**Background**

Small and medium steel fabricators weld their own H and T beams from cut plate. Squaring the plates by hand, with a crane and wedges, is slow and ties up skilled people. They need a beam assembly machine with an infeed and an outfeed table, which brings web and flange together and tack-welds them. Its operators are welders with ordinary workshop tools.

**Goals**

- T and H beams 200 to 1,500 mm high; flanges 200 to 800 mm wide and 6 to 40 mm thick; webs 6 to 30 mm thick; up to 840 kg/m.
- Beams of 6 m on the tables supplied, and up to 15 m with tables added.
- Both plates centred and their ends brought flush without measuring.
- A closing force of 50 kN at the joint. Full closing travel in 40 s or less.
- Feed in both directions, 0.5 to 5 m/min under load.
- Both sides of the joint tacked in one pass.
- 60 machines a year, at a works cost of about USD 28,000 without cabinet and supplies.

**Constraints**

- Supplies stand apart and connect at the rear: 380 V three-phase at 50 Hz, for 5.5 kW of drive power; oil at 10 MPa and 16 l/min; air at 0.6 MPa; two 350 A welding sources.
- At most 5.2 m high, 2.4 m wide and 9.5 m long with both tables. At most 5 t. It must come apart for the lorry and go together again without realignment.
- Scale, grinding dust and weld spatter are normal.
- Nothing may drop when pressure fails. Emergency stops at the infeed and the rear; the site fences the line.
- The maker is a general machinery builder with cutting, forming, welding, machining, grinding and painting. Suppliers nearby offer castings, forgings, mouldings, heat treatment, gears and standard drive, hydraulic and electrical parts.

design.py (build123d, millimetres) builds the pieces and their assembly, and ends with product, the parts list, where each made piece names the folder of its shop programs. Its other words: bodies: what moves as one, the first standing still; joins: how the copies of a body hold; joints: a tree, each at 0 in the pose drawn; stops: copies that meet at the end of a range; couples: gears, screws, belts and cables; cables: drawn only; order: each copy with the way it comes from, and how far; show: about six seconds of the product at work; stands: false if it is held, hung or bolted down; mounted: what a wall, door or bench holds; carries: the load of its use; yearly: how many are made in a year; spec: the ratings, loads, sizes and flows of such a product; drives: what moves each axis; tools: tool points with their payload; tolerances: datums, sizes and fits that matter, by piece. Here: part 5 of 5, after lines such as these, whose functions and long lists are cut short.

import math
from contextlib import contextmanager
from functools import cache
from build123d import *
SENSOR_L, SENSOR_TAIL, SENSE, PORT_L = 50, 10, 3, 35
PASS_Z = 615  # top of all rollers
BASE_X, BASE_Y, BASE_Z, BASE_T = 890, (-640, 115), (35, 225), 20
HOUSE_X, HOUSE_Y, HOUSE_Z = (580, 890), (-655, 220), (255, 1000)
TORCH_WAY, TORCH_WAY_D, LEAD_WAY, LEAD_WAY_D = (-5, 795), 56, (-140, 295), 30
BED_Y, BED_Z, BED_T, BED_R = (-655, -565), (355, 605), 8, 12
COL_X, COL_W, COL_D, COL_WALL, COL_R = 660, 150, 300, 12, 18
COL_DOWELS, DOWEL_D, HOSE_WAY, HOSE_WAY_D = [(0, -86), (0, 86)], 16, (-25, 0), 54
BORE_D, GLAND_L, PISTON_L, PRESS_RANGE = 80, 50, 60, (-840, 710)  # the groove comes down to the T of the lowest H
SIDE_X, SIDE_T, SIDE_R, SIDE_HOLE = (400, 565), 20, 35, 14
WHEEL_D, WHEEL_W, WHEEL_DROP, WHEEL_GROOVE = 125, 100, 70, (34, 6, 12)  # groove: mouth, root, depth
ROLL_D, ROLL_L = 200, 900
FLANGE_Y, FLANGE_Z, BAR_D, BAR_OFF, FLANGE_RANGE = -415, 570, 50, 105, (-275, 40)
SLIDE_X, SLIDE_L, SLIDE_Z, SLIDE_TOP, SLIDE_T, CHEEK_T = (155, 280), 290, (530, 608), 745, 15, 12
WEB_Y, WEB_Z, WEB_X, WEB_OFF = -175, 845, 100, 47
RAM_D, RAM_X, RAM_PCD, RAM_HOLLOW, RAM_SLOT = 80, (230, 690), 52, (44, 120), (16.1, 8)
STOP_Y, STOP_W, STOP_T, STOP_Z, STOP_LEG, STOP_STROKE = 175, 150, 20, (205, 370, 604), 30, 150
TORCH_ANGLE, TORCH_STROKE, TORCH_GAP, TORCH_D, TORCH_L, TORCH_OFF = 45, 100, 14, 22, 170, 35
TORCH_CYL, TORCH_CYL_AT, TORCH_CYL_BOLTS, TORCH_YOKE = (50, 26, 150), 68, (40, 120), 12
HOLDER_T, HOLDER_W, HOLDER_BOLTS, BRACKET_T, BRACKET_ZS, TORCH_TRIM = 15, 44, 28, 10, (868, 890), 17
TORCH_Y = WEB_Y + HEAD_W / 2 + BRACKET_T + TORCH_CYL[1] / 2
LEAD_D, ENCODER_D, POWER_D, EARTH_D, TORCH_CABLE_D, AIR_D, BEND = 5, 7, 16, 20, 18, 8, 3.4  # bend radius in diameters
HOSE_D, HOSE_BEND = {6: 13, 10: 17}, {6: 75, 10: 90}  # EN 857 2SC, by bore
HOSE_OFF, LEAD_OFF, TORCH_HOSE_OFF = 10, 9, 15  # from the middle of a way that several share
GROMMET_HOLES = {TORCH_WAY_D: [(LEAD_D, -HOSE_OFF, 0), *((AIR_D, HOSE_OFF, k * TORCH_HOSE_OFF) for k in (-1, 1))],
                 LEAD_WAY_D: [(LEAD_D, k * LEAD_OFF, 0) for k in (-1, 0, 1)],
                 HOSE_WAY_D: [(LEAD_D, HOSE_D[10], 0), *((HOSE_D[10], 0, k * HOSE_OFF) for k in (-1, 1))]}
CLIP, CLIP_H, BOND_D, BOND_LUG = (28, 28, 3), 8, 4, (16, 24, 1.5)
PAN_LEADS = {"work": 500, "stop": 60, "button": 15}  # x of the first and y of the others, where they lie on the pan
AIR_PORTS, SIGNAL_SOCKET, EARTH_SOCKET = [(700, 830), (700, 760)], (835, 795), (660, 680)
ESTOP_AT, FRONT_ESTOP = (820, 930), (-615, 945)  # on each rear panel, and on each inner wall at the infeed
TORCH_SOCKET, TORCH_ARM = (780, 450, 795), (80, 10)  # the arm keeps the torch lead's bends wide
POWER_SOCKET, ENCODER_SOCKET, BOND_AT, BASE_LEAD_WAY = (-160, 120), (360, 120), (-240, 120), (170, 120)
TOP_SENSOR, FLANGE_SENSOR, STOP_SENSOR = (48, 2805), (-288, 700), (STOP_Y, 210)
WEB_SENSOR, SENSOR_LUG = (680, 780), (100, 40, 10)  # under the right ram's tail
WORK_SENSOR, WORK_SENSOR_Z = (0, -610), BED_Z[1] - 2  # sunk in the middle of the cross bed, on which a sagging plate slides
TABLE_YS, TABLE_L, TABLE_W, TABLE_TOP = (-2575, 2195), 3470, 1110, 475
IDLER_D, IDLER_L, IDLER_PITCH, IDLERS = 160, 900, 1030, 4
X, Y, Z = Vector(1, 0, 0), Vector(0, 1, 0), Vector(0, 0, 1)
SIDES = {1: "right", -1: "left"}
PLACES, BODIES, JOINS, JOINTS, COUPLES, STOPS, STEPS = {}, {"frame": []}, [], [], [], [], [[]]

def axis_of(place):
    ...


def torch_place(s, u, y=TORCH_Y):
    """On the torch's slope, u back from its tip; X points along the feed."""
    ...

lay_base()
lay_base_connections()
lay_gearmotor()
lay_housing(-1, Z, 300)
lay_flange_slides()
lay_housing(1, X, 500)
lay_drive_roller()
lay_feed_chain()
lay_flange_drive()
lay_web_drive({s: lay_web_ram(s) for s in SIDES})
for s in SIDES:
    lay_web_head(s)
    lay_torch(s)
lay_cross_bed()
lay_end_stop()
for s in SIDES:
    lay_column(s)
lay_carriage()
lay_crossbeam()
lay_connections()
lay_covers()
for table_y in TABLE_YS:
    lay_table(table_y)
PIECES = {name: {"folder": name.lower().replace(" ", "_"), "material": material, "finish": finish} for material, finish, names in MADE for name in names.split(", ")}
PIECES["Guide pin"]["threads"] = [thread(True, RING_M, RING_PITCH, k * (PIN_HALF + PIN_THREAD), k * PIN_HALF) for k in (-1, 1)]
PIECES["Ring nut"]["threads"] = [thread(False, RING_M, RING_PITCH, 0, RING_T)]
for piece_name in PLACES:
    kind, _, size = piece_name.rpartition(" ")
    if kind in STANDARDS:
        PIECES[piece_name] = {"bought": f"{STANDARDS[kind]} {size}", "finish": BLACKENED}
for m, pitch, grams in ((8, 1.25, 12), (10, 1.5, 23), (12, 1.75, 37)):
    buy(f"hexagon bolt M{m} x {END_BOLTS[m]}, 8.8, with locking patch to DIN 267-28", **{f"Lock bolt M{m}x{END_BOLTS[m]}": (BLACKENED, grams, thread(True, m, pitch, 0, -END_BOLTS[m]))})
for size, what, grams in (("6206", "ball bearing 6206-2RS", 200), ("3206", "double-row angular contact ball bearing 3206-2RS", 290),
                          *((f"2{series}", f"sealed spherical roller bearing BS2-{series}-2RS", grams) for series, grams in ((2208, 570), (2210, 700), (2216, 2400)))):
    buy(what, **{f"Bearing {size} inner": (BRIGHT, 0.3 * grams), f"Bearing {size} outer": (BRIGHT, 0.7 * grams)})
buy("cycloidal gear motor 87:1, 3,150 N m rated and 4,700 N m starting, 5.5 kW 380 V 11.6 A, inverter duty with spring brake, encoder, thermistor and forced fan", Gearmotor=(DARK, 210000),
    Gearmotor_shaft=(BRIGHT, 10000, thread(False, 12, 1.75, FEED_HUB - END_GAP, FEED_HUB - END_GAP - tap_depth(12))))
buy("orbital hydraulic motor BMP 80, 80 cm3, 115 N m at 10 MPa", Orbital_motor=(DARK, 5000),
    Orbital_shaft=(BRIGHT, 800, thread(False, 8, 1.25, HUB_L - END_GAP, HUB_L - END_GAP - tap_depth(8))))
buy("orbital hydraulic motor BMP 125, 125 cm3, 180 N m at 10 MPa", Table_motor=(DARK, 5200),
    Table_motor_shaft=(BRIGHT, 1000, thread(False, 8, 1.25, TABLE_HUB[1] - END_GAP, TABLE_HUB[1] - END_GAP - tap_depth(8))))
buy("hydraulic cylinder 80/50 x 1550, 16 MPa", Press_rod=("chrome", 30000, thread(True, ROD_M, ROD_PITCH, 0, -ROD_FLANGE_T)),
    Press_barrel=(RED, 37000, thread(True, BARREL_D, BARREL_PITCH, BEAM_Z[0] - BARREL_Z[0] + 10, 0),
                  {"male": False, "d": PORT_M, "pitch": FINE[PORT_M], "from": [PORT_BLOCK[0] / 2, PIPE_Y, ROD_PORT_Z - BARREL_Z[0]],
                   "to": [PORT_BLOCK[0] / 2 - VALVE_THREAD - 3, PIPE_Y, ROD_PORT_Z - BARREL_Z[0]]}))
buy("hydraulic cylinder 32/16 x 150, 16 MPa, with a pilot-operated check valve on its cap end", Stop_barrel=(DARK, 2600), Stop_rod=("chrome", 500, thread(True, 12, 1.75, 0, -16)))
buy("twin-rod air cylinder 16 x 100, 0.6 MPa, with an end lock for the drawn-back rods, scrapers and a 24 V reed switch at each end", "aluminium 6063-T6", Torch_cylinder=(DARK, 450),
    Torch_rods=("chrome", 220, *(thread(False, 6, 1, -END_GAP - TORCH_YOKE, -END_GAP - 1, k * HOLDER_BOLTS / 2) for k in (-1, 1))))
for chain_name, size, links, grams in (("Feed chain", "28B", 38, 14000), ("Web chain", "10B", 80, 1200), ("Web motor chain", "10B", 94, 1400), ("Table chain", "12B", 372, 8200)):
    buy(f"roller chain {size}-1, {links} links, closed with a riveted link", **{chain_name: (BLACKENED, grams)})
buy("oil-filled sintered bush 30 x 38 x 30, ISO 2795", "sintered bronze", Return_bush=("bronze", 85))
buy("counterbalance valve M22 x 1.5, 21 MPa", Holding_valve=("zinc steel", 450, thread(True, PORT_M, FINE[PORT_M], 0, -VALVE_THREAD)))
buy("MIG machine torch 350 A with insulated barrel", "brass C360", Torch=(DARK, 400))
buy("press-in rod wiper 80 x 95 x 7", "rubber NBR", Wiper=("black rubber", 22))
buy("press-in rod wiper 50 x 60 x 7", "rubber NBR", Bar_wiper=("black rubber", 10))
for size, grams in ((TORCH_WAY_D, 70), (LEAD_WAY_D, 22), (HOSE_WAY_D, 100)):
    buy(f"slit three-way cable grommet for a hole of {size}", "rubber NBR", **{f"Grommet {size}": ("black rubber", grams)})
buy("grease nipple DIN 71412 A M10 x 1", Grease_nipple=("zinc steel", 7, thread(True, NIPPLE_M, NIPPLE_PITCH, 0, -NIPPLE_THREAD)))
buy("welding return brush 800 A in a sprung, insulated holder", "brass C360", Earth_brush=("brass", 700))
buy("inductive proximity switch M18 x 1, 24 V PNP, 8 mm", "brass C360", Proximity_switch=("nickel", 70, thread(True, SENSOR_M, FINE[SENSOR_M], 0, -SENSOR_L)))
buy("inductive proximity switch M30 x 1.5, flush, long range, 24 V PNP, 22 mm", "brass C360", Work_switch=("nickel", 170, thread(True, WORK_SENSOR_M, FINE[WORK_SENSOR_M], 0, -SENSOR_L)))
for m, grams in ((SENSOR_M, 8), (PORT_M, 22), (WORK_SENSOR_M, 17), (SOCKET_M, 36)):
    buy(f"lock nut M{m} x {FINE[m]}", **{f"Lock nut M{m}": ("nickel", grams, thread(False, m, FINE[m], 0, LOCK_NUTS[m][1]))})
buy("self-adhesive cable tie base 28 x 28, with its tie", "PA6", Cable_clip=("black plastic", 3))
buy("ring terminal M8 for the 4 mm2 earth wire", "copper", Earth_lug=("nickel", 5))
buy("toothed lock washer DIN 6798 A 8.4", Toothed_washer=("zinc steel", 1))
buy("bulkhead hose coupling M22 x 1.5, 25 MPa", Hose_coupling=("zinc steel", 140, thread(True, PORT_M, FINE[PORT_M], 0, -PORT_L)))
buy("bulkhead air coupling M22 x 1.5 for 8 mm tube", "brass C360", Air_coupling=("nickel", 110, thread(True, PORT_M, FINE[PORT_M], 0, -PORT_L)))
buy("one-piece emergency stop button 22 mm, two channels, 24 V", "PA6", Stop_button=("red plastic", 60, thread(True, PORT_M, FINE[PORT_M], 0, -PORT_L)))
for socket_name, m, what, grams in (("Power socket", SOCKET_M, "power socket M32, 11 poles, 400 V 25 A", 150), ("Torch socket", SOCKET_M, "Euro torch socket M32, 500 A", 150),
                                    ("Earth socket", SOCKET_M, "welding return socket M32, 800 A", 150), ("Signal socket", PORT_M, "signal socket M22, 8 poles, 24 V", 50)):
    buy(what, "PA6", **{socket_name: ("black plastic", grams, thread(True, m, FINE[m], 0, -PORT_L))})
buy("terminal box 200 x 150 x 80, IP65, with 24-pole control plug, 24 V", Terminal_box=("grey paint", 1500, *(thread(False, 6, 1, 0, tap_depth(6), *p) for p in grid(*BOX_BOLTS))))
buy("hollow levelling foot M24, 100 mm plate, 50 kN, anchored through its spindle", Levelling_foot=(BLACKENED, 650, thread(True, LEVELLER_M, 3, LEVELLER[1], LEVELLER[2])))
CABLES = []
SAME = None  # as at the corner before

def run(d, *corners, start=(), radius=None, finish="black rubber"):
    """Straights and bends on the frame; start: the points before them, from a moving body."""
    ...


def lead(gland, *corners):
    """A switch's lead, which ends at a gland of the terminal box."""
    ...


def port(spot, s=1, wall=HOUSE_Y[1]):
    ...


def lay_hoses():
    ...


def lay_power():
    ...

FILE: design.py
def lay_torch_lines(s):
    """The torch's lead sweeps round behind the housing in bends of 150 or more. The slide's spatter-proof air tubes and its switches' lead hang in a loop behind the web ram."""
    (y, z), side = TORCH_WAY, SIDES[s]
    tail, end = torch_place(s, TORCH_L, TORCH_Y + TORCH_OFF), torch_place(s, TORCH_CYL_AT + TORCH_CYL[2])
    CABLES.append({"d": TORCH_CABLE_D, "finish": "black rubber", "through": [
        (f"torch {side}", tail.position, axis_of(tail)), (f"torch {side}", tail.position + (s * 130, 160, 105), Vector(s * 0.15, 1, -0.1).normalized()),
        (f"web {side}", Vector(s * 470, 390, 860), Vector(s, 1, -0.3).normalized()), ("frame", Vector(s * (TORCH_SOCKET[0] - PORT_L), *TORCH_SOCKET[1:]), X * s)]})
    for (d, u, w), k, spot in zip(GROMMET_HOLES[TORCH_WAY_D], (0, -1, 1), (SIGNAL_SOCKET, *AIR_PORTS[::-1])):
        nipple, crest = (end * Pos(0, k * s * HOLDER_BOLTS / 2)).position, end.position + (s * (95 + w), 10, -40)
        run(d, (s * 560, y + u, z + w), (s * 630, SAME, SAME), (s * spot[0], SAME, spot[1]), port(spot, s), finish="black rubber" if k else "grey plastic",
            start=[(f"web {side}", nipple, axis_of(end)), (f"web {side}", crest, -Z), ("frame", Vector(s * 450, y + u - 15, z + w - 70), X * s)])


def lay_leads():
    (y, z), tail, ledge, pan = LEAD_WAY, SENSOR_L + SENSOR_TAIL, PAN_LEADS["work"], BASE_Z[0] + CLIP_H
    lead(0, (SLIDE_X[1] - FLANGE_RANGE[0] + SENSE + tail, *FLANGE_SENSOR), (690, SAME, SAME))
    lead(1, (WEB_SENSOR[0], WEB_Y, WEB_Z - RAM_D / 2 - SENSE - tail), (SAME, SAME, 620))
    lead(2, (SIDE_X[1] + SENSE + tail, *TOP_SENSOR), (COL_X, SAME, SAME), (COL_X + HOSE_WAY[0] + HOSE_D[10], 0, 1200), (SAME, SAME, 975), (770, -50, 900))
    lead(3, port(ESTOP_AT), (SAME, 80, SAME), (SAME, SAME, 500))
    lead(4, (*WORK_SENSOR, WORK_SENSOR_Z - tail), (SAME, SAME, BED_Z[0] + BED_T + CLIP_H), (ledge, SAME, SAME), (SAME, -530, SAME), (SAME, SAME, pan),
         (SAME, y - LEAD_OFF, SAME), (SAME, SAME, z), (650, SAME, SAME))
    lead(5, (STOP_W / 2 + SENSE + tail, *STOP_SENSOR), (BASE_LEAD_WAY[0], SAME, SAME), (SAME, SAME, BASE_LEAD_WAY[1]), (SAME, PAN_LEADS["stop"], SAME),
         (SAME, SAME, pan), (470, SAME, SAME), (SAME, y, z), (680, SAME, SAME))
    lead(6, port(ESTOP_AT, -1), (SAME, 100, SAME), (SAME, SAME, z), (-630, SAME, SAME), (SAME, y, SAME), (-ledge, SAME, SAME),
         (SAME, PAN_LEADS["button"], pan), (ledge, SAME, SAME), (SAME, y + LEAD_OFF, z), (720, SAME, SAME))
    for s in SIDES:  # each front button is wired in series with the rear one
        run(LEAD_D, (s * (HOUSE_X[0] + PORT_L), *FRONT_ESTOP), (s * ESTOP_AT[0], SAME, SAME), (SAME, 100, ESTOP_AT[1] + LEAD_D + 1), (SAME, HOUSE_Y[1] - PORT_L, SAME), finish="grey plastic")


lay_hoses()
lay_power()
lay_leads()
for s in SIDES:
    lay_torch_lines(s)

PRESSURE = 10  # MPa
area = lambda d: math.pi * d * d / 4
TABLE_DRIVES = [f"table roller {IDLERS}", f"table roller {IDLERS + 1}"]
WORK_TRAVEL = 750
rolled = lambda d, steps=1: math.degrees(2 * steps * WORK_TRAVEL / d)

product = {
    "name": "H/T steel beam assembly machine",
    "yearly": 60,
    "pieces": PIECES,
    "bodies": BODIES,
    "joins": JOINS,  # the threads of the piston rods and the set screws also get locking compound
    "joints": sorted(JOINTS, key=lambda j: j["on"] != "frame"),
    "stops": STOPS,
    "couples": COUPLES,
    "drives": [
        {"joint": "feed", "by": ["Gearmotor-1", "Gearmotor shaft-1"], "rated": 4400, "peak": 6600, "speed": 57, "brake": True},
        *({"joint": name, "by": [f"Table motor-{k}", f"Table motor shaft-{k}"], "rated": 320, "peak": 320, "speed": 72} for k, name in enumerate(TABLE_DRIVES, 1)),
        {"joint": "press", "by": ["Press barrel-1", "Press rod-1"], "rated": round(PRESSURE * area(BORE_D), -3), "peak": round(PRESSURE * area(BORE_D), -3), "speed": 50},
        {"joint": "flange right", "by": ["Orbital motor-1", "Orbital shaft-1"], "rated": 12000, "peak": 14000, "speed": 20},
        {"joint": "web right", "by": ["Orbital motor-2", "Orbital shaft-2"], "rated": 10000, "peak": 11000, "speed": 20},
        {"joint": "end stop", "by": ["Stop barrel-1", "Stop rod-1"], "rated": 8000, "peak": 8000, "speed": 80},
        *({"joint": f"torch {side}", "by": [f"Torch cylinder-{k}", f"Torch rods-{k}"], "rated": 240, "peak": 240, "speed": 100} for k, side in enumerate(SIDES.values(), 1)),
    ],
    # the drive roller's share of the heaviest beam
    "tools": [{"on": "Drive roller-1", "at": [0, 0, PASS_Z], "payload_kg": 865}],
    # the heaviest beam, 840 kg a metre, on every roller
    "carries": [{"on": [f"Idler tube-{k + 1}" for k in range(IDLERS * len(TABLE_YS))] + ["Drive roller-1"], "newtons": 76000}],
    # the bare frame and the tables are bolted up and aligned once before painting, and their dowel holes are drilled and reamed through both plates of each joint
    "tolerances": {"together": [*([f"{lower} {side}", f"{upper} {side}"] for lower, upper in (("Base deck", "Housing floor"), ("Housing roof", "Column foot")) for side in SIDES.values()),
                                ["Column head", "Beam bottom"], ["Base front", "Infeed link"], ["Base rear", "Outfeed link"]]},
    "cables": CABLES,
    "order": STEPS[0],  # weldments are machined and painted before anything is fitted to them
    "show": [
        {"move": {"press": 500, "flange right": -250, "end stop": STOP_STROKE}, "seconds": 0.9},
        {"move": {"flange right": 35, "web right": 50, TABLE_DRIVES[0]: rolled(IDLER_D)}, "seconds": 1.1},
        {"move": {"press": -600, "end stop": 0}, "seconds": 1.1},
        {"move": {"torch right": TORCH_STROKE, "torch left": TORCH_STROKE}, "seconds": 0.5},
        {"move": {"feed": rolled(ROLL_D), "press wheel 1": rolled(WHEEL_D), TABLE_DRIVES[0]: rolled(IDLER_D, 2), TABLE_DRIVES[1]: rolled(IDLER_D)}, "seconds": 1.6, "steady": True},
        {"move": {"torch right": 0, "torch left": 0}, "seconds": 0.4},
        {"move": {"press": 0, "flange right": 0, "web right": 0, TABLE_DRIVES[1]: rolled(IDLER_D, 2)}, "seconds": 1},
    ],
    "stands": False,
    # the base has an M24 anchor in each pad, the tables an M12 anchor through each foot
    "mounted": [f"{name}-{k + 1}" for name in ("Base pad", "Levelling foot") for k in range(len(PLACES[name]))],
    "spec": {"grams": 4100000, "size": [2150, 8260, 4620], "volts": 380, "watts": 5500,
             # the press, and the whole of a stiff 6 m beam on one high roller
             "loads": [{"on": "Press wheel-1", "newtons": 50000, "way": [0, 0, 1]}, {"on": "Drive roller-1", "newtons": 99400, "way": [0, 0, -1]},
                       {"on": "Idler tube-3", "newtons": 49400, "way": [0, 0, -1]}]},
}
